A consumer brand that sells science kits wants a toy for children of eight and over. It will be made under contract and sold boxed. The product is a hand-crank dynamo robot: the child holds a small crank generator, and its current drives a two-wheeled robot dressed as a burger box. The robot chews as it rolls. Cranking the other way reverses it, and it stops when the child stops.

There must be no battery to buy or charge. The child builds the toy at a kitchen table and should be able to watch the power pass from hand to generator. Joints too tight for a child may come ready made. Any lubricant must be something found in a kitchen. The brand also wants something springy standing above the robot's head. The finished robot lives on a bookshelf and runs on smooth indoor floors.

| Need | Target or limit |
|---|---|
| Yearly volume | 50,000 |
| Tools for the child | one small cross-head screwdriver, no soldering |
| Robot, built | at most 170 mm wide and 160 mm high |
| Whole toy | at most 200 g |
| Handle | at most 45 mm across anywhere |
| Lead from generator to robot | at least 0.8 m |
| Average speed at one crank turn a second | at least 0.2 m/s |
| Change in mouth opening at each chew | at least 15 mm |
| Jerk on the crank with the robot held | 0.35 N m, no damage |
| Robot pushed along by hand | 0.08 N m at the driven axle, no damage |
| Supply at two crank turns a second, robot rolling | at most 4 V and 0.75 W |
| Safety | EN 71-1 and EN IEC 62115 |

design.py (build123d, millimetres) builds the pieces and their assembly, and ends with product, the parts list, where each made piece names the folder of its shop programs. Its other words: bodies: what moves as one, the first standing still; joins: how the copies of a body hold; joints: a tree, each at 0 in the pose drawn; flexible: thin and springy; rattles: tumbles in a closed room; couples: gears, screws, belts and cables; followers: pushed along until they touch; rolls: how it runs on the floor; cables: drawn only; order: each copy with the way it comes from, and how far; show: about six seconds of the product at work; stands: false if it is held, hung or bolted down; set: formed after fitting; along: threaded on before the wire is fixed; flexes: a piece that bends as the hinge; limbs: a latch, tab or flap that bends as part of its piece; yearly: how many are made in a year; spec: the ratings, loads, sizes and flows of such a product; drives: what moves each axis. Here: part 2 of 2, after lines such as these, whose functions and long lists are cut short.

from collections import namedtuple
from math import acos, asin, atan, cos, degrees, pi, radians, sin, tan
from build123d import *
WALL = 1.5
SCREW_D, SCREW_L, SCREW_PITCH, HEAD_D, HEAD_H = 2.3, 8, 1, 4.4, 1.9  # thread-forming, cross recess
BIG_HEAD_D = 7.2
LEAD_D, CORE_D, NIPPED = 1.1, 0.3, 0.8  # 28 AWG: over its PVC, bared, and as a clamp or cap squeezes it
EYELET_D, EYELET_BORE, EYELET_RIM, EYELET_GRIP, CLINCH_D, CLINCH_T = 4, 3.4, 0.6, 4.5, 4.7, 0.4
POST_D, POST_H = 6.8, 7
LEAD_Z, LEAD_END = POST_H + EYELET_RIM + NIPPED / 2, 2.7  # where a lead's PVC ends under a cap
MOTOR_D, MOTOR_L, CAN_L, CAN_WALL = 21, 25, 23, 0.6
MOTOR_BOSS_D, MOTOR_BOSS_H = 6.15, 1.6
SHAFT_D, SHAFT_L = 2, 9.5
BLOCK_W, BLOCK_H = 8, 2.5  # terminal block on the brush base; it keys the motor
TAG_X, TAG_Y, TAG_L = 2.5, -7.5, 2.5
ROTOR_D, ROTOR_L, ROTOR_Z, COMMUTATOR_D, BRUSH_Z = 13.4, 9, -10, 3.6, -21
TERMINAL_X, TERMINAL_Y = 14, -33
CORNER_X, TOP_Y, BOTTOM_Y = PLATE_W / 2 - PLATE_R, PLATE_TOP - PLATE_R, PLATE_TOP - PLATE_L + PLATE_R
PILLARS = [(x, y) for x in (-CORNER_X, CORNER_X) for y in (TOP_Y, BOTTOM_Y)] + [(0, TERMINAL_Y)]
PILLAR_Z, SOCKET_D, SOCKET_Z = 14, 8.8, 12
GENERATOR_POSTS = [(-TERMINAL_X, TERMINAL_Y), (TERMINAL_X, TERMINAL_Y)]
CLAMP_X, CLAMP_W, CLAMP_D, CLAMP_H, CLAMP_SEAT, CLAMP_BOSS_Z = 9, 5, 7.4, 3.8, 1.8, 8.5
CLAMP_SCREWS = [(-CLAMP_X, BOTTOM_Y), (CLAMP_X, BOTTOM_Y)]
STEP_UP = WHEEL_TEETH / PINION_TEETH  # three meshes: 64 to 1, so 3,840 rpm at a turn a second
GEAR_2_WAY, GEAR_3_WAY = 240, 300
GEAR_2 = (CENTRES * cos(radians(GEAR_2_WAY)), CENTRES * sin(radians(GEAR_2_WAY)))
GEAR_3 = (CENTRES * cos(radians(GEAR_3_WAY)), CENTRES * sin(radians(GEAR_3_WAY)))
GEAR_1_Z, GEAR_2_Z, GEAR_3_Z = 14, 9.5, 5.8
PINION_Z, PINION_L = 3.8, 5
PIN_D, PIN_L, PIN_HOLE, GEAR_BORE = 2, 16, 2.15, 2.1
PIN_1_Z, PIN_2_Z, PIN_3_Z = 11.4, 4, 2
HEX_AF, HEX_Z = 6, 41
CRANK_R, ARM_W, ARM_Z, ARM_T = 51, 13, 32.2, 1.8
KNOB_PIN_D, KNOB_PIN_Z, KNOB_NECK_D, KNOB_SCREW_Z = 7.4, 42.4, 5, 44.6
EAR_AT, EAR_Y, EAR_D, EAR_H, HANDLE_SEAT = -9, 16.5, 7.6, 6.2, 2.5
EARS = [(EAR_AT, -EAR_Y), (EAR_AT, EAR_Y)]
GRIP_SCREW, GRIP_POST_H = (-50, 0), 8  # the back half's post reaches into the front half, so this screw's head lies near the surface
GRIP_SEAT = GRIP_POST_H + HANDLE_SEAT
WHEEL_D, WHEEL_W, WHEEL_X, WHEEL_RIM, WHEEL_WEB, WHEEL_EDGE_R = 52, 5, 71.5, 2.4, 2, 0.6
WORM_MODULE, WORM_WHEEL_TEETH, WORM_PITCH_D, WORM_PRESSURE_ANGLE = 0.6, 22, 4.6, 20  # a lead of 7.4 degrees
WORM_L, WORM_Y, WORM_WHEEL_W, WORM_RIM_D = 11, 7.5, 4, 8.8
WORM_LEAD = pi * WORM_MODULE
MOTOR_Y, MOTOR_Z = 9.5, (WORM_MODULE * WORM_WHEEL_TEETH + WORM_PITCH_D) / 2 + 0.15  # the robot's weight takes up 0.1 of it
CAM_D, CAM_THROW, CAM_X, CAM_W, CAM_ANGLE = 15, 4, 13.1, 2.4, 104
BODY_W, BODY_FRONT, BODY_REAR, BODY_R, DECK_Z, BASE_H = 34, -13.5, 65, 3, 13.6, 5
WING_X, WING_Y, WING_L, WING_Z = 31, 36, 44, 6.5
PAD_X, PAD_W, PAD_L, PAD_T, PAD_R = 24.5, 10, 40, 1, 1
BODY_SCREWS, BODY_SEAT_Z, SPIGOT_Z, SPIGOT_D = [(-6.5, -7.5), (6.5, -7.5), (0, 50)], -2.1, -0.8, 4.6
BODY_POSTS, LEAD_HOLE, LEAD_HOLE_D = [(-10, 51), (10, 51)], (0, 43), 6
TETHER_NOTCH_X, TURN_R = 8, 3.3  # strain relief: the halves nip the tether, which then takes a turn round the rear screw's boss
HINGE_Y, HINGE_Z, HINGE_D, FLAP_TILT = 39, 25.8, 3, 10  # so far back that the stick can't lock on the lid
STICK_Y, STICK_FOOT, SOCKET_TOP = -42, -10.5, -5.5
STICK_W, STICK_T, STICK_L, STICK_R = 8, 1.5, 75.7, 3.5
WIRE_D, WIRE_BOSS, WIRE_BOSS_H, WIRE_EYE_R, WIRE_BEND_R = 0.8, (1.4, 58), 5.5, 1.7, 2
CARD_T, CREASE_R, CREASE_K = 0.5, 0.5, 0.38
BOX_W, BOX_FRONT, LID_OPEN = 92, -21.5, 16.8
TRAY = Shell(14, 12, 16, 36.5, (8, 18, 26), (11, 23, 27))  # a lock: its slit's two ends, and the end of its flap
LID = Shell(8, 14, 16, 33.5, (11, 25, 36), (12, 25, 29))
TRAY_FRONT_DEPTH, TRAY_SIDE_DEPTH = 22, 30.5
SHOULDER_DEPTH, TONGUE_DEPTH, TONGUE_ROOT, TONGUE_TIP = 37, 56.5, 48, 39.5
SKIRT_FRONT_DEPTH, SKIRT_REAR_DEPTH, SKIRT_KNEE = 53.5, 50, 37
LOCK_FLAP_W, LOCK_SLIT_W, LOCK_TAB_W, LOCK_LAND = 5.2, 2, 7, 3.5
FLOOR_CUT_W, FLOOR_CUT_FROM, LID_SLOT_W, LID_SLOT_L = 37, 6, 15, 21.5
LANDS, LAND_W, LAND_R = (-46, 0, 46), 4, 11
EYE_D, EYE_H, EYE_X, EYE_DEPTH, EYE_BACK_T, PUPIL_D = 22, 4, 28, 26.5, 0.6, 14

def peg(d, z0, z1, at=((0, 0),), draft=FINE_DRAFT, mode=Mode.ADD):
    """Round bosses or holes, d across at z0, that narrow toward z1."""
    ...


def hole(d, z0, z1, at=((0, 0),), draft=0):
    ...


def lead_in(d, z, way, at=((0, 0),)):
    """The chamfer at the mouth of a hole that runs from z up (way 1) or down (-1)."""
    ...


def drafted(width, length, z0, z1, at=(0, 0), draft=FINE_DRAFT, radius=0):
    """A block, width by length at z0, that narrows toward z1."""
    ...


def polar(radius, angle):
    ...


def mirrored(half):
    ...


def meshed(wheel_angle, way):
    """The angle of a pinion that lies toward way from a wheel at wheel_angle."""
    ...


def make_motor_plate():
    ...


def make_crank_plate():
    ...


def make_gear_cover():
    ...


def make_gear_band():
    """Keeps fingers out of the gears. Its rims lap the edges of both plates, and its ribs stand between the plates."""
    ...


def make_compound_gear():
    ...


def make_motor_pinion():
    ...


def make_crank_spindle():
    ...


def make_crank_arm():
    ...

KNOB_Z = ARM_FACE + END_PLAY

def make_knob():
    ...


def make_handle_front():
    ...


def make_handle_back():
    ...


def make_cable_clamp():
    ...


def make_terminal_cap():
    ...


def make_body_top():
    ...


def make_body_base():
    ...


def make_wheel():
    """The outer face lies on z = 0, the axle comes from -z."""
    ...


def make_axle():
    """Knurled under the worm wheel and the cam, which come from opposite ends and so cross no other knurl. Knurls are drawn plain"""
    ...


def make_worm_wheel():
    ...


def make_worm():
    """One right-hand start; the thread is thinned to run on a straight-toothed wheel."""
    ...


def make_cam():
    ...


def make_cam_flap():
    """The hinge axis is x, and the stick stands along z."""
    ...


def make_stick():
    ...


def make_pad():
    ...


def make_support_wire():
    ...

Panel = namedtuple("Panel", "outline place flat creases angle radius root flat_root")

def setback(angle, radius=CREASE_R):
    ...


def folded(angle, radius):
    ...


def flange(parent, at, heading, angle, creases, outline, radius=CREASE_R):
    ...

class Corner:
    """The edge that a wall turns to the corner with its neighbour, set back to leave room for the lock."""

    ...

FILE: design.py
def shell_panels(shell, ends, sides, cut):
    """Floor or top with its four walls (front toward -y), their corner locks and a cut-out that runs to the rear crease."""
    x, front, rear = (BOX_W / 2 - setback(90 - flare) for flare in (shell.side_flare, shell.front_flare, shell.rear_flare))
    base = Panel(mirrored([(x, -front), (x, rear), (cut[0] / 2, rear), (cut[0] / 2, cut[1])]), Location(), Location(), [], 0, 0, Location(), Location())
    panels, walls = [base], {}
    locks = {-1: (shell.front_flare, shell.front_lock), 1: (shell.rear_flare, shell.rear_lock)}
    for end, (flare, (slit0, slit1, _)) in locks.items():
        edge = Corner(flare, shell.side_flare)
        reach = edge.foot()[0]
        creases = [(-reach, -cut[0] / 2), (cut[0] / 2, reach)] if end > 0 else [(-reach, reach)]
        walls[end] = flange(base, (0, rear if end > 0 else -front), 90 - 90 * end, 90 - flare, creases, mirrored([edge.foot(), *ends[end](edge)]))
        neck = (slit0 + 0.6, slit1 - 0.6)
        tab = [(neck[0], 0), (neck[0] + 0.4, 2.5), (slit1 - 1, LOCK_TAB_W), (slit1 + 1.5, LOCK_TAB_W - 1), (slit1 + 1.5, 3), (neck[1], 2.5), (neck[1], 0)]
        panels += [walls[end], *(edge.lock(walls[end], s, [neck], tab) for s in (-1, 1))]
    edges = {end: Corner(shell.side_flare, flare) for end, (flare, _) in locks.items()}
    for s in (-1, 1):
        outline = [(-s * end * u, v) for end in (-1, 1) for u, v in [edges[end].foot(), *sides[end](edges[end])][::-end]]
        wall = flange(base, (s * x, 0), -90 * s, 90 - shell.side_flare, [sorted((outline[0][0], outline[-1][0]))], outline)
        panels.append(wall)
        for end, (_, (slit0, slit1, stop)) in locks.items():
            start = slit0 - LOCK_LAND
            flap = [(start, 0), (start, LOCK_SLIT_W), (slit0 - 0.5, LOCK_FLAP_W), (stop - 1, LOCK_FLAP_W), (stop, LOCK_FLAP_W - 1), (stop, 0), (slit1, 0), (slit1, LOCK_SLIT_W), (slit0, LOCK_SLIT_W), (slit0, 0)]
            panels.append(edges[end].lock(wall, -s * end, [(start, slit0), (slit1, stop)], flap))
    return panels, walls[-1], walls[1]


MOUTH_FOLD = TRAY.rear_flare + LID.rear_flare - LID_OPEN
LAND_SETBACK = setback(MOUTH_FOLD, LAND_R)
TRAY_PANELS, _, TRAY_REAR = shell_panels(
    TRAY,
    {-1: lambda e: [e.at(TRAY_FRONT_DEPTH - 1), e.at(TRAY_FRONT_DEPTH, 5)], 1: lambda e: [e.at(TRAY.rear_depth - LAND_SETBACK)]},
    {-1: lambda e: [e.at(TRAY_SIDE_DEPTH - 2), e.at(TRAY_SIDE_DEPTH, 1.5)], 1: lambda e: [e.at(TRAY_SIDE_DEPTH - 3), e.at(TRAY_SIDE_DEPTH - 2, 12)]},
    (FLOOR_CUT_W, FLOOR_CUT_FROM - BOX_W / 2))
LID_PANELS, LID_FRONT, LID_REAR = shell_panels(
    LID,
    {-1: lambda e: [e.at(SHOULDER_DEPTH), (TONGUE_ROOT, e.at(SHOULDER_DEPTH + 0.5)[1]), (TONGUE_TIP + 0.7, e.at(TONGUE_DEPTH - 1.5)[1]), (TONGUE_TIP - 1.5, e.at(TONGUE_DEPTH)[1])],
     1: lambda e: [e.at(LID.rear_depth - LAND_SETBACK)]},
    {-1: lambda e: [e.at(SKIRT_FRONT_DEPTH - 1.5), e.at(SKIRT_FRONT_DEPTH, 1.8)], 1: lambda e: [e.at(SKIRT_KNEE), e.at(SKIRT_REAR_DEPTH - 1.5, 3.5), e.at(SKIRT_REAR_DEPTH, 6)]},
    (LID_SLOT_W, BOX_W / 2 - LID_SLOT_L))
# Tray and lid are one blank: the lands lead from the edge of the tray's rear wall to the edge of the lid's.
TRAY_EDGE, LID_EDGE = (shell.rear_depth - LAND_SETBACK - setback(90 - shell.rear_flare) for shell in (TRAY, LID))
MOUTH_HINGE = flange(TRAY_REAR, (0, TRAY_EDGE), 0, MOUTH_FOLD, [(x - LAND_W / 2, x + LAND_W / 2) for x in LANDS], [], LAND_R)
LID_PLACE, LID_FLAT = (hinge * Pos(0, LID_EDGE) * Rot(0, 0, 180) * wall.inverse() for hinge, wall in ((MOUTH_HINGE.place, LID_REAR.place), (MOUTH_HINGE.flat, LID_REAR.flat)))
BOX_PANELS = [
    *TRAY_PANELS,
    *(p._replace(place=LID_PLACE * p.place, root=LID_PLACE * p.root, flat=LID_FLAT * p.flat, flat_root=LID_FLAT * p.flat_root) for p in LID_PANELS),
    MOUTH_HINGE]


def make_box():
    with BuildPart() as box:
        sheets = [Solid.extrude(Face(Wire.make_polygon(panel.outline)), (0, 0, CARD_T)).moved(panel.place) for panel in BOX_PANELS if panel.outline]
        for panel in BOX_PANELS:
            for a, b in panel.creases:
                edge = Face(Wire.make_polygon([(a, 0, 0), (b, 0, 0), (b, 0, CARD_T), (a, 0, CARD_T)]))
                sheets.append(Solid.revolve(edge, panel.angle, Axis((0, 0, panel.radius + CARD_T), (1, 0, 0))).moved(panel.root))
        add(sheets)
    return box.part


# ---- Bought parts

def cross_recess(top):
    add([drafted(w, l, top, top - 1.2, draft=d) for w, l, d in ((2.6, 0.7, 8), (0.7, 2.6, 8))], mode=Mode.SUBTRACT)


def make_screw(flange_d=0):
    with BuildPart() as screw:
        peg(HEAD_D, 0, HEAD_H, draft=0)
        fillet(screw.edges().group_by(Axis.Z)[-1], 0.9)
        if flange_d:
            peg(flange_d, 0, 0.6, draft=0)
        peg(SCREW_D, 0, 1.8 - SCREW_L, draft=0)
        peg(SCREW_D, 1.8 - SCREW_L, -SCREW_L, draft=26)
        cross_recess(HEAD_H)
    return screw.part


def make_gear_spindle():
    with BuildPart() as pin:
        peg(PIN_D, 0, PIN_L, draft=0)
        chamfer(pin.edges().filter_by(GeomType.CIRCLE), 0.2)
    return pin.part


def make_eyelet():
    with BuildPart() as eyelet:
        peg(POST_D, 0, EYELET_RIM, draft=0)
        peg(EYELET_D, 0, -EYELET_GRIP, draft=0)
        peg(CLINCH_D, -EYELET_GRIP, -EYELET_GRIP - CLINCH_T, draft=0)
        hole(EYELET_BORE, EYELET_RIM, -EYELET_GRIP - CLINCH_T)
        lead_in(EYELET_BORE, EYELET_RIM, -1)
    return eyelet.part


def can_notches():
    with Locations((0, 0, -CAN_L)):
        return Box(MOTOR_D + 2, 5, 3, mode=Mode.PRIVATE)


def make_motor_can():
    """Steel can with its front bearing and two magnets; the front face is z = 0."""
    with BuildPart() as can:
        peg(MOTOR_D, 0, -CAN_L, draft=0)
        fillet(can.edges().group_by(Axis.Z)[-1], 0.9)
        hole(MOTOR_D - 2 * CAN_WALL, -CAN_L, -CAN_WALL - 0.4)
        with BuildSketch(Plane.XY.offset(ROTOR_Z)):
            Circle(MOTOR_D / 2 - CAN_WALL / 2)
            Circle(ROTOR_D / 2 + 0.4, mode=Mode.SUBTRACT)
            Rectangle(5, MOTOR_D, mode=Mode.SUBTRACT)
        extrude(amount=ROTOR_L / 2 + 1.5, both=True)
        peg(MOTOR_BOSS_D, -CAN_WALL, MOTOR_BOSS_H, draft=0)
        hole(SHAFT_D + 0.04, -2, MOTOR_BOSS_H)
        add(can_notches(), mode=Mode.SUBTRACT)
    return can.part


def make_motor_base():
    """Plastic brush base with the rear bearing, two leaf brushes and their tags."""
    back = -MOTOR_L - BLOCK_H
    with BuildPart() as base:
        peg(MOTOR_D, -CAN_L, BRUSH_Z, draft=0)
        add(can_notches(), mode=Mode.INTERSECT)
        peg(MOTOR_D, -CAN_L, -MOTOR_L, draft=0)
        peg(MOTOR_D - 2 * CAN_WALL, -CAN_L, BRUSH_Z + 1, draft=0)
        hole(MOTOR_D - 4, BRUSH_Z + 1, -CAN_L)
        with Locations((-MOTOR_D / 2, 0, -CAN_L), (MOTOR_D / 2, 0, -CAN_L)):
            Box(1.6, 1.4, 5, mode=Mode.SUBTRACT)  # grooves of the crimp
        peg(MOTOR_BOSS_D, -MOTOR_L, back, draft=0)
        hole(SHAFT_D + 0.04, -CAN_L, back + 1)
        add(drafted(BLOCK_W, 5, -MOTOR_L, back, (0, TAG_Y + 0.5), 0))
        for s in (-1, 1):
            add(drafted(1.6, 0.3, back, back - TAG_L, (s * TAG_X, TAG_Y), 0))
            add(drafted(0.2, 10.5, BRUSH_Z - 0.8, BRUSH_Z + 0.8, (s * (COMMUTATOR_D / 2 + 0.12), -3.5), 0))
    return base.part


def make_motor_rotor():
    """Shaft, three wound poles and commutator."""
    with BuildPart() as rotor:
        with BuildSketch(Plane.XY.offset(ROTOR_Z)):
            Circle(ROTOR_D / 2)
            with PolarLocations(ROTOR_D / 2, 3):
                Rectangle(7, 1.6, mode=Mode.SUBTRACT)
        extrude(amount=ROTOR_L / 2, both=True)
        with BuildSketch(Plane.XY.offset(ROTOR_Z)):
            with PolarLocations(3.4, 3, 60):
                RectangleRounded(3.6, 5, 1)
        extrude(amount=ROTOR_L / 2 + 2, both=True)
        peg(COMMUTATOR_D, -CAN_WALL - 0.5, 0.1 - CAN_L, draft=0)
        peg(SHAFT_D, -MOTOR_L - 1, SHAFT_L, draft=0)
        chamfer(rotor.edges().group_by(Axis.Z)[-1], 0.2)
    return rotor.part


def make_eye_back():
    with BuildPart() as back:
        peg(EYE_D, 0, EYE_BACK_T, draft=0)
    return back.part


def make_eye_dome():
    with BuildPart() as dome:
        for less, mode in ((0, Mode.ADD), (0.3, Mode.SUBTRACT)):
            with BuildSketch(Plane.XZ):
                with BuildLine():
                    crown = EllipticalCenterArc((0, EYE_BACK_T + 1), EYE_D / 2 - less, EYE_H - EYE_BACK_T - 1 - less, start_angle=0, arc_size=90)
                    Polyline(crown @ 1, (0, EYE_BACK_T), (EYE_D / 2 - less, EYE_BACK_T), crown @ 0)
                make_face()
            revolve(axis=Axis.Z, mode=mode)
    return dome.part


def make_pupil():
    with BuildPart() as pupil:
        peg(PUPIL_D, EYE_BACK_T, EYE_BACK_T + 0.8, draft=0)
    return pupil.part


# ---- Places
CHASSIS = Pos(0, 0, WHEEL_D / 2)
BOX = CHASSIS * Pos(0, BOX_FRONT + BOX_W / 2, WING_Z + PAD_T)
FLAP = CHASSIS * Pos(0, HINGE_Y, HINGE_Z) * Rot(-FLAP_TILT, 0, 0)
MOTOR = CHASSIS * Pos(0, MOTOR_Y, MOTOR_Z) * Rot(90, 0, 0)
AXLE = CHASSIS * Rot(0, 90, 0)
CREASE = MOUTH_HINGE.root * folded(MOUTH_FOLD / 2, LAND_R) * Pos(0, 0, CARD_T / 2)  # in the box
EYES = [BOX * LID_PLACE * LID_FRONT.place * Pos(x, EYE_DEPTH - setback(90 - LID.front_flare)) * Rot(0, 180, 0) for x in (EYE_X, -EYE_X)]
GENERATOR = Pos(-28, 191, 116.5) * Rot(0, 0, 26.7) * Rot(0, 1.4, 0) * Rot(-23, 0, 0) * Plane.YZ.location
# The middle line between the tether's two leads, from under the generator to behind the tray. They turn in under the clamp instead of
# hanging straight from the caps
TETHER = [(-26, 170, 66), (-13, 167, 55), (-1, 167, 53), (14, 175, 60), (29, 183, 67), (43, 183, 65), (51, 175, 56), (51, 163, 49), (45, 151, 47),
          (44, 138, 40), (53, 131, 33), (67, 129, 29), (77, 121, 20), (77, 107, 10), (66, 93, 9), (54, 85, 16), (43, 80, 25), (28, 82, 24)]
SLACK_AT, SLACK_R, SLACK_STEP, SLACK_TURNS = (-33, 132), 42, 4, 3  # the rest of the tether's metre lies on the floor behind the box
HANDLE_FRONT = GENERATOR * Rot(0, -90, 0)
HANDLE_BACK = HANDLE_FRONT * Rot(180, 0, 0)
TERMINALS = [GENERATOR * Pos(x, y, -POST_H) * Rot(180, 0, 0) for x, y in GENERATOR_POSTS] + [CHASSIS * Pos(x, y, DECK_Z + POST_H) for x, y in BODY_POSTS]
GEAR_2_ANGLE = meshed(0, GEAR_2_WAY)
GEAR_3_ANGLE = meshed(GEAR_2_ANGLE, 0)
PINION_ANGLE = meshed(GEAR_3_ANGLE, GEAR_3_WAY - 180)
WORM_ANGLE = 360 * (WORM_Y / WORM_LEAD % 1) + 90  # a groove faces the wheel's top tooth

if __name__ == "__main__":
    screw, eyelet, cap, gear, pin = make_screw(), make_eyelet(), make_terminal_cap(), make_compound_gear(), make_gear_spindle()
    can, base, rotor, wheel, pad = make_motor_can(), make_motor_base(), make_motor_rotor(), make_wheel(), make_pad()
    eye_back, eye_dome, pupil = make_eye_back(), make_eye_dome(), make_pupil()
    assembly = Compound(children=[
        CHASSIS * make_body_top(),  # Body top-1
        CHASSIS * make_body_base(),  # Body base-1
        MOTOR * can,  # Drive motor can-1
        MOTOR * base,  # Drive motor base-1
        MOTOR * rotor,  # Drive motor rotor-1
        MOTOR * Pos(0, 0, MOTOR_Y - WORM_Y) * Rot(0, 0, -WORM_ANGLE) * make_worm(),  # Worm-1
        AXLE * make_axle(),  # Axle-1
        AXLE * make_worm_wheel(),  # Worm wheel-1
        AXLE * Pos(0, 0, CAM_X) * Rot(0, 0, 180 - CAM_ANGLE) * make_cam(),  # Cam-1
        *[CHASSIS * Rot(0, 90 * s, 0) * Pos(0, 0, WHEEL_X) * wheel for s in (1, -1)],  # Wheel
        FLAP * make_cam_flap(),  # Cam flap-1
        FLAP * Pos(-STICK_T / 2, STICK_Y, STICK_FOOT) * Plane.YZ.location * make_stick(),  # Stick-1
        CHASSIS * Pos(*WIRE_BOSS, DECK_Z + WIRE_BOSS_H + WIRE_D / 2) * make_support_wire(),  # Support wire-1
        *[CHASSIS * Pos(s * PAD_X, WING_Y, WING_Z) * pad for s in (1, -1)],  # Pad
        BOX * make_box(),  # Box-1
        *[eye * eye_back for eye in EYES],  # Eye back
        *[eye * eye_dome for eye in EYES],  # Eye dome
        *[eye * Pos(0, (EYE_D - PUPIL_D) / 2 - 0.35) * pupil for eye in EYES],  # Pupil
        GENERATOR * make_motor_plate(),  # Motor plate-1
        GENERATOR * make_crank_plate(),  # Crank plate-1
        GENERATOR * make_gear_cover(),  # Gear cover-1
        GENERATOR * make_gear_band(),  # Gear band-1
        HANDLE_FRONT * make_handle_front(),  # Handle front-1
        HANDLE_BACK * make_handle_back(),  # Handle back-1
        GENERATOR * can,  # Dynamo can-1
        GENERATOR * base,  # Dynamo base-1
        GENERATOR * rotor,  # Dynamo rotor-1
        GENERATOR * Pos(0, 0, PINION_Z) * Rot(0, 0, PINION_ANGLE) * make_motor_pinion(),  # Motor pinion-1
        GENERATOR * Pos(0, 0, GEAR_1_Z) * gear,  # Compound gear-1
        GENERATOR * Pos(*GEAR_2, GEAR_2_Z) * Rot(0, 0, GEAR_2_ANGLE) * gear,  # Compound gear-2
        GENERATOR * Pos(*GEAR_3, GEAR_3_Z) * Rot(0, 0, GEAR_3_ANGLE) * gear,  # Compound gear-3
        *[GENERATOR * Pos(*at, z) * pin for at, z in (((0, 0), PIN_1_Z), (GEAR_2, PIN_2_Z), (GEAR_3, PIN_3_Z))],  # Gear spindle
        GENERATOR * make_crank_spindle(),  # Crank spindle-1
        GENERATOR * make_crank_arm(),  # Crank arm-1
        GENERATOR * Pos(0, CRANK_R, KNOB_Z) * make_knob(),  # Knob-1
        GENERATOR * Pos(0, BOTTOM_Y) * Rot(180, 0, 0) * make_cable_clamp(),  # Cable clamp-1
        *[terminal * eyelet for terminal in TERMINALS],  # Eyelet
        *[terminal * Pos(0, 0, EYELET_RIM) * cap for terminal in TERMINALS],  # Terminal cap
        GENERATOR * Pos(0, CRANK_R, KNOB_SCREW_Z) * make_screw(BIG_HEAD_D),  # Knob screw-1
        GENERATOR * Pos(0, 0, HEX_Z + WALL) * screw,  # Crank screw-1
        *[GENERATOR * Pos(x, y, PILLAR_Z + WALL) * screw for x, y in PILLARS],  # Casing screw
        *[HANDLE_FRONT * Pos(*at, z) * screw for at, z in zip([*EARS, GRIP_SCREW], (HANDLE_SEAT, HANDLE_SEAT, GRIP_SEAT))],  # Handle screw
        *[GENERATOR * Pos(x, y, -CLAMP_SEAT) * Rot(180, 0, 0) * screw for x, y in CLAMP_SCREWS],  # Clamp screw
        *[CHASSIS * Pos(x, y, BODY_SEAT_Z) * Rot(180, 0, 0) * screw for x, y in BODY_SCREWS],  # Body screw
        CHASSIS * Pos(*WIRE_BOSS, DECK_Z + WIRE_BOSS_H + WIRE_D) * screw,  # Wire screw-1
    ])


def point(place, x=0.0, y=0.0, z=0.0):
    return [round(v, 3) for v in (place * Pos(x, y, z)).position]


def way(place, x, y, z):
    return [round(v, 5) for v in ((place * Pos(x, y, z)).position - place.position).normalized()]


def copies(name, count, first=1):
    return [f"{name}-{k}" for k in range(first, first + count)]


def moulded(folder, finish, material="ABS"):
    return {"folder": folder, "material": material, "finish": finish}


def motor(name, rating, colour):
    return {
        f"{name} can": {"bought": rating, "material": "steel", "finish": "zinc steel", "grams": 11.5},
        f"{name} base": {"bought": rating, "material": "PA6", "finish": colour, "grams": 1.5},
        f"{name} rotor": {"bought": rating, "material": "steel", "finish": "steel", "grams": 6}}


def turning(name, on, place, at=(0, 0)):
    return {"name": name, "type": "hinge", "on": on, "moves": name, "at": point(place, *at), "axis": way(place, 0, 0, 1)}


def put(names, place, toward, travel):
    return {"put": names, "from": way(place, *toward), "travel": travel}


def route(place, *marks):
    return [["frame", point(place, *at), way(place, *toward)] for at, toward in marks]


def dynamo_lead(s):
    """From a tag round the can, out of the far window and along the plate to a cap"""
    x, apart = 0.5 + s * 1.5, s * 0.8
    across = [((11, -17, -2), (-1, -0.8, 0)), ((0, -20.5, -1.5), LEFT), ((-10.5, -22.5, -4.5), (-1, -0.8, -0.8))] if s < 0 else [((17, -18, -7), FORE)]
    return route(
        GENERATOR, ((s * TAG_X, TAG_Y, -MOTOR_L - BLOCK_H - TAG_L), DOWN), ((x, 2, -37), AFT), ((x, 12, -29), UP),
        ((8.4, 8.4, -19 - apart), (1, -1, 0.5)), ((14, 2, -16.5 - apart), (1, -1, 0.3)), ((18.5, -7, -10 - 2 * apart), (0, -1, 1 - 0.4 * s)),
        *across, ((s * TERMINAL_X, TERMINAL_Y + LEAD_END, -LEAD_Z), FORE))


def tether_slack(s):
    """A flat spiral of one lead on the floor, wound inward, with a mark at each eighth of a turn."""
    marks = []
    for k in range(8 * SLACK_TURNS - 2):
        angle, radius = k * pi / 4, SLACK_R - SLACK_STEP * k / 8 - s * 0.6 * LEAD_D
        marks.append((Vector(*SLACK_AT, LEAD_D / 2) + polar(radius, angle), (*polar(1, angle + pi / 2), 0)))
    return marks


def tether_anchor(s):
    """One lead through the notch between the body's halves, once round the rear screw's boss, and up through the deck."""
    (x, y), high = BODY_SCREWS[2], 2.4 + s * 0.7 * LEAD_D
    notch = [((TETHER_NOTCH_X + s * 0.5 * LEAD_D, BODY_REAR + end, NIPPED / 2), FORE) for end in (3, -WALL - 1)]
    turn = [(Vector(x, y, high + k * 0.8) + polar(TURN_R, -k * pi / 2), (*polar(1, -(k + 1) * pi / 2), 0.13)) for k in range(5)]
    return [*notch, *turn, ((s * 0.8, LEAD_HOLE[1] + 0.8, DECK_Z - WALL), UP)]


def tether_lead(s):
    """From a cap of the generator through the air to a cap of the chassis."""
    beside, loops = s * 0.6 * LEAD_D, []
    for before, at, after in zip(TETHER, TETHER[1:], TETHER[2:]):
        heading = Vector(after) - Vector(before)
        loops.append((Vector(at) + heading.cross(Vector(way(GENERATOR, *LEFT))).normalized() * s * LEAD_D, heading))
    post_x, post_y = BODY_POSTS[s > 0]
    level_z = DECK_Z + LEAD_Z
    return [
        *route(GENERATOR, ((s * TERMINAL_X, TERMINAL_Y - LEAD_END, -LEAD_Z), FORE), ((s * 12, -40, -6.9), (-s, -0.8, 0.6)), ((s * 2.7, -41.2, -1.5), (-s, -0.8, 0.6)),
               *[((beside, BOTTOM_Y + end * CLAMP_W / 2, -NIPPED / 2), FORE) for end in (1, -1)]),
        *route(Location(), *loops, ((18 - beside, 96, 13), (-0.5, 1, -0.8)), *tether_slack(s),
               ((-24, 101 + beside, 5), (1, 0, 0.5)), ((beside, 92 + beside, 20), (1, -1, 0.7))),
        *route(CHASSIS, *tether_anchor(s), ((s * 1.5, LEAD_HOLE[1] + 5, level_z - 1), (s * 0.2, 1, 0.3)), ((s * 3.4, post_y + 3.7, level_z), AFT),
               ((s * 6.7, post_y + 7, level_z), (s, 0, 0)), ((post_x, post_y + LEAD_END, level_z), FORE))]


def motor_lead(s):
    """From a tag of the drive motor up through the deck to a cap"""
    post_x, post_y = BODY_POSTS[s > 0]
    return route(
        CHASSIS, ((s * TAG_X, MOTOR_Y + MOTOR_L + BLOCK_H + TAG_L, MOTOR_Z + TAG_Y), AFT), ((s * 2.5, LEAD_HOLE[1] - 0.2, 5.5), UP),
        ((s * 1.7, LEAD_HOLE[1] - 1, DECK_Z), UP), ((s * 5, LEAD_HOLE[1] + 1, DECK_Z + POST_H - 1), (s, 0.5, 0.8)), ((post_x, post_y - LEAD_END, DECK_Z + LEAD_Z), AFT))


def bared_end(terminal, s):
    """A lead's core, which a flat of the cap's stem wedges against the eyelet's bore"""
    y = s * (EYELET_BORE - CORE_D) / 2
    return route(terminal, ((0, s * LEAD_END, LEAD_Z - POST_H), (0, -s, 0)), ((0, y, -0.3), DOWN), ((0, y, 1 - EYELET_GRIP), DOWN))


GREY, GREEN, WHITE = "#a6a6a2 plastic", "#008a4b plastic", "white plastic"
EYE = f"moving eye {EYE_D} mm, self-adhesive"
SCREW = {"bought": f"TAPPING {SCREW_D}x{SCREW_L}", "finish": "zinc steel"}
UP, DOWN, LEFT, RIGHT, FORE, AFT = (0, 0, 1), (0, 0, -1), (-1, 0, 0), (1, 0, 0), (0, -1, 0), (0, 1, 0)
LID_RANGE = [-15, 17]
TRAY_REACH = BOX_W / 2 + TRAY_SIDE_DEPTH * sin(radians(TRAY.side_flare)) + CARD_T

product = {
    "name": "Hand-crank dynamo wheeled toy robot",
    "yearly": 50000,
    "pieces": {
        "Body top": moulded("body_top", GREEN),
        "Body base": moulded("body_base", GREEN),
        "Cam flap": moulded("cam_flap", GREEN),
        "Wheel": moulded("wheel", GREEN),
        "Worm": moulded("worm", WHITE, "PA6"),
        "Worm wheel": moulded("worm_wheel", WHITE, "acetal (POM)"),
        "Cam": moulded("cam", WHITE, "acetal (POM)"),
        "Axle": {"folder": "axle", "material": "cold-heading steel C10C", "finish": "nickel"},
        "Support wire": {"folder": "support_wire", "material": "mild steel S235", "finish": "zinc steel", "flexible": True},
        "Box": {"folder": "box", "material": "card", "finish": "#d2382f paint", "inside": "dark grey card"},
        "Stick": {"folder": "stick", "material": "card", "finish": "dark grey card"},
        "Pad": {"folder": "pad", "material": "foam", "finish": "white foam"},
        "Eye back": {"bought": EYE, "material": "PVC", "finish": WHITE, "grams": 0.25},
        "Eye dome": {"bought": EYE, "material": "PVC", "finish": "clear", "grams": 0.15},
        "Pupil": {"bought": EYE, "material": "PVC", "finish": "black plastic", "grams": 0.1, "rattles": True},
        **motor("Drive motor", "small brushed DC motor 140, knurled shaft, 3 V, 7000 rpm, 3.2 ohm, 0.045 A idle, 0.6 mN m at 0.2 A", GREEN),
        **motor("Dynamo", "small brushed DC motor 140, knurled shaft, wound to order for 4.8 V, 9000 rpm, 5.1 ohm, 0.038 A idle, as a dynamo", "#e6dc9c plastic"),
        "Motor plate": moulded("motor_plate", GREY),
        "Crank plate": moulded("crank_plate", GREY),
        "Gear cover": moulded("gear_cover", GREY),
        "Gear band": moulded("gear_band", "clear", "PP"),
        "Handle front": moulded("handle_front", GREY),
        "Handle back": moulded("handle_back", GREY),
        "Crank spindle": moulded("crank_spindle", GREY, "acetal (POM)"),
        "Crank arm": moulded("crank_arm", GREY),
        "Knob": moulded("knob", GREY),
        "Cable clamp": moulded("cable_clamp", GREY),
        "Terminal cap": moulded("terminal_cap", GREY, "PP"),
        "Compound gear": moulded("compound_gear", WHITE, "acetal (POM)"),
        "Motor pinion": moulded("motor_pinion", WHITE, "PA6"),
        "Gear spindle": {"bought": f"ISO2338 {PIN_D}x{PIN_L}"},
        "Eyelet": {"bought": "terminal eyelet 4 x 0.3 x 5.5, brass", "material": "brass", "finish": "brass", "grams": 0.3, "set": True},
        "Knob screw": {"bought": "washer-head screw for plastics 2.3 x 8, head 7.2", "material": "steel", "finish": "zinc steel", "grams": 0.5,
                       "threads": [{"male": True, "d": SCREW_D, "pitch": -SCREW_PITCH, "from": [0, 0, 0], "to": [0, 0, -SCREW_L]}]},
        **{f"{name} screw": SCREW for name in ("Crank", "Casing", "Handle", "Clamp", "Body", "Wire")},
    },
    "bodies": {
        "frame": ["Body top-1"],  # takes in the generator's casing, which only the tether ties to the robot
        "axle": ["Axle-1", "Worm wheel-1", "Cam-1", *copies("Wheel", 2)],
        "worm": ["Drive motor rotor-1", "Worm-1"],
        "flap": ["Cam flap-1", "Stick-1"],
        "lid": ["Box-1", *copies("Eye back", 2), *copies("Eye dome", 2), *copies("Pupil", 2)],
        "crank": ["Crank spindle-1", "Crank arm-1", "Compound gear-1", "Crank screw-1", "Knob screw-1"],
        "knob": ["Knob-1"],
        "gear 2": ["Compound gear-2"],
        "gear 3": ["Compound gear-3"],
        "dynamo": ["Dynamo rotor-1", "Motor pinion-1"],
    },
    "joins": [
        *[[name, "Axle-1", "press"] for name in ("Worm wheel-1", "Cam-1", *copies("Wheel", 2))],
        ["Worm-1", "Drive motor rotor-1", "press"],
        ["Motor pinion-1", "Dynamo rotor-1", "press"],
        ["Stick-1", "Cam flap-1", "press"],
        ["Gear cover-1", "Crank plate-1", "press"],
        *[[f"Eyelet-{k}", "Motor plate-1" if k < 3 else "Body top-1", "stake"] for k in range(1, 5)],
        *[[f"Terminal cap-{k}", f"Eyelet-{k}", "press"] for k in range(1, 5)],
        *[[name, on, "glue"] for name in copies("Pad", 2) for on in ("Body top-1", "Box-1")],  # the pads and the eyes are self-adhesive
        ["Cam flap-1", "Body top-1", "snap"],
        *[[name, "Box-1", "glue"] for name in copies("Eye back", 2)],
    ],
    "joints": [
        turning("axle", "frame", AXLE),
        turning("worm", "frame", MOTOR),
        # The cam works the flap from -9 to 8 degrees and the lid from -5 to 5, so the mouth's gap runs from 13 to 32 mm: it doesn't shut.
        # By hand the flap goes from the deck, and the lid from the tray, until stick or lid meets the support wire.
        {"name": "flap", "type": "hinge", "on": "frame", "moves": "flap", "at": point(FLAP), "axis": [-1, 0, 0], "range": [-9.5, 45]},
        {"name": "lid", "type": "hinge", "on": "frame", "moves": "lid", "at": point(BOX * CREASE), "axis": [-1, 0, 0], "range": LID_RANGE, "flexes": "Box-1"},
        turning("crank", "frame", GENERATOR),
        turning("knob", "crank", GENERATOR * Pos(0, 0, KNOB_SCREW_Z), (0, CRANK_R)),
        turning("gear 2", "frame", GENERATOR, GEAR_2),
        turning("gear 3", "frame", GENERATOR, GEAR_3),
        turning("dynamo", "frame", GENERATOR),
    ],
    # The box bends at its lands. Its lid turns with the piece; its tray, which the pads hold to the chassis, bends back by as much and stays put.
    "limbs": [{"name": "tray", "of": "Box-1", "box": [[-TRAY_REACH, -BOX_W, -1], [TRAY_REACH, BOX_W, point(CREASE)[2]]],
               "at": point(BOX * CREASE), "axis": [1, 0, 0], "range": LID_RANGE}],
    "couples": [
        {"follows": "gear 2", "drive": "crank", "ratio": -STEP_UP, "between": ["Compound gear-2", "Compound gear-1"]},
        {"follows": "gear 3", "drive": "gear 2", "ratio": -STEP_UP, "between": ["Compound gear-3", "Compound gear-2"]},
        {"follows": "dynamo", "drive": "gear 3", "ratio": -STEP_UP, "between": ["Motor pinion-1", "Compound gear-3"]},
        {"follows": "axle", "drive": "worm", "ratio": -1 / WORM_WHEEL_TEETH, "between": ["Worm wheel-1", "Worm-1"]},
    ],
    "followers": [
        {"joint": "flap", "between": ["Cam flap-1", "Cam-1"], "toward": -1},
        {"joint": "lid", "between": ["Box-1", "Stick-1"], "toward": -1},
        {"joint": "tray", "between": ["tray", "Pad-1"], "toward": 1},
    ],
    "rolls": {"along": [0, -1, 0], "wheels": [["axle", "Wheel-1"], ["axle", "Wheel-2"]], "driven_by": "axle"},  # the tail skid drags
    # At a crank turn a second the motor runs at 1,760 rpm and the robot at 0.22 m/s. Skid and mouth ask 4 mN m of the axle, and 5.8 as the lid
    # rises. The oiled worm is 22 to 1 at 54 per cent, so with its thrust that is 0.38 and 0.54 mN m at the motor, which held fast gives 0.7,
    # and 1.6 at two turns a second. Left dry (37 per cent), it needs 1.1 turns a second to lift the lid.
    "drives": [{"joint": "worm", "by": ["Drive motor can-1", "Drive motor rotor-1"], "rated": 0.0006, "peak": 0.0016, "speed": 10560, "brake": False}],
    # One rail, either way round: the dynamo makes 2 V at a crank turn a second, and gives 1.2 V at 0.14 A; at two turns 3.2 V, and 0.45 A
    # into a held motor. Its leads meet the tether under the generator's caps, and the tether meets the drive motor's leads under the
    # chassis's caps. There is no board, switch or store.
    "cables": [
        *[{"d": LEAD_D, "finish": colour, "through": lead(s)}
          for lead in (dynamo_lead, tether_lead, motor_lead) for s, colour in ((-1, "red rubber"), (1, "black rubber"))],
        *[{"d": CORE_D, "finish": "copper", "through": bared_end(terminal, s)} for terminal in TERMINALS for s in (-1, 1)],
    ],

    # The maker solders the motors' leads, clinches the eyelets, presses on pinion, worm, worm wheel, cam and wheels against the stops of a
    # fixture, and fits crank spindle, gear 1 and gear cover to the crank plate; the buyer does the rest.
    # Before closing the casing and the body, the buyer oils all gears, the worm, the axle's slots and the cam with cooking oil.
    "order": [
        {"group": "arm", "steps": [{"put": ["Crank arm-1"]}, put(["Knob-1"], GENERATOR, UP, 15), put(["Knob screw-1"], GENERATOR, UP, 25)]},
        {"group": "crank side", "steps": [
            {"put": ["Crank plate-1"]},
            put(["Crank spindle-1"], GENERATOR, DOWN, 35),
            put(["Compound gear-1"], GENERATOR, DOWN, 12),
            put(["Gear spindle-1"], GENERATOR, DOWN, 20),
            put(["Gear cover-1"], GENERATOR, DOWN, 10),
            put(["@arm"], GENERATOR, UP, 15),
            put(["Crank screw-1"], GENERATOR, UP, 15)]},
        {"group": "dynamo", "steps": [{"put": ["Dynamo can-1", "Dynamo base-1", "Dynamo rotor-1"]}, put(["Motor pinion-1"], GENERATOR, UP, 10)]},
        {"group": "generator", "steps": [
            {"put": ["Motor plate-1"]},
            put(copies("Eyelet", 2), GENERATOR, DOWN, 10),
            put(["@dynamo"], GENERATOR, DOWN, 20),
            put(["Handle back-1"], GENERATOR, RIGHT, 30),
            put(["Handle front-1"], GENERATOR, LEFT, 30),
            put(copies("Handle screw", 3), GENERATOR, LEFT, 30),
            put(copies("Gear spindle", 2, 2), GENERATOR, UP, 15),
            put(["Compound gear-3"], GENERATOR, UP, 18),
            put(["Compound gear-2"], GENERATOR, UP, 15),
            put(["Gear band-1"], GENERATOR, UP, 22),
            {**put(["@crank side"], GENERATOR, UP, 15), "note": "first oil the gears, gear 1 through the holes in its cover, and the other two spindles"},
            put(copies("Casing screw", 5), GENERATOR, UP, 13),
            put(copies("Terminal cap", 2), GENERATOR, DOWN, 10),
            put(["Cable clamp-1"], GENERATOR, DOWN, 10),
            put(copies("Clamp screw", 2), GENERATOR, DOWN, 15)]},
        {"group": "motor", "steps": [{"put": ["Drive motor can-1", "Drive motor base-1", "Drive motor rotor-1"]}, put(["Worm-1"], MOTOR, UP, 12)]},
        {"group": "axle", "steps": [
            {"put": ["Axle-1"]},
            put(["Worm wheel-1"], CHASSIS, LEFT, 80),
            put(["Cam-1"], CHASSIS, RIGHT, 70),
            put(["Wheel-1"], CHASSIS, RIGHT, 25),
            put(["Wheel-2"], CHASSIS, LEFT, 25)]},
        {"put": ["Body top-1"]},
        put(copies("Eyelet", 2, 3), CHASSIS, UP, 10),
        put(["@motor"], CHASSIS, DOWN, 25),
        put(["@axle"], CHASSIS, DOWN, 20),
        {**put(["Body base-1"], CHASSIS, DOWN, 15), "note": "first oil the worm, the axle's slots and the cam, and lay in the tether"},
        put(copies("Body screw", 3), CHASSIS, DOWN, 15),
        put(["Cam flap-1"], CHASSIS, UP, 22),
        put(["Support wire-1"], CHASSIS, UP, 10),
        put(["Wire screw-1"], CHASSIS, UP, 12),
        put(copies("Terminal cap", 2, 3), CHASSIS, UP, 10),
        put(["Stick-1"], FLAP, UP, 10),
        put(copies("Pad", 2), CHASSIS, UP, 10),
        put(["Box-1"], CHASSIS, UP, 120),
        *[put([f"Eye back-{k}", f"Eye dome-{k}", f"Pupil-{k}"], eye, UP, 10) for k, eye in enumerate(EYES, 1)],
        put(["@generator"], CHASSIS, UP, 50),
    ],
    "show": [
        {"move": {"crank": 720, "worm": -960 * WORM_WHEEL_TEETH}, "seconds": 3, "steady": True},
        {"move": {"crank": 0, "worm": 0}, "seconds": 3, "steady": True},
    ],
    "stands": False,  # the robot alone stands on its wheels and skid, and tips at 23 degrees; a hand holds the generator
    "spec": {
        "grams": 165, "volts": 4, "watts": 0.75,  # the most, at two turns a second
        "loads": [{"joint": "crank", "newton_metres": 0.35}, {"joint": "axle", "newton_metres": 0.08}],  # a jerk with the robot held; pushed along by hand
        "work": [{"drive": "crank", "by": "hand", "out": "dynamo", "travel": 360 * STEP_UP ** 3, "newtons": 2.8}],
    },
}
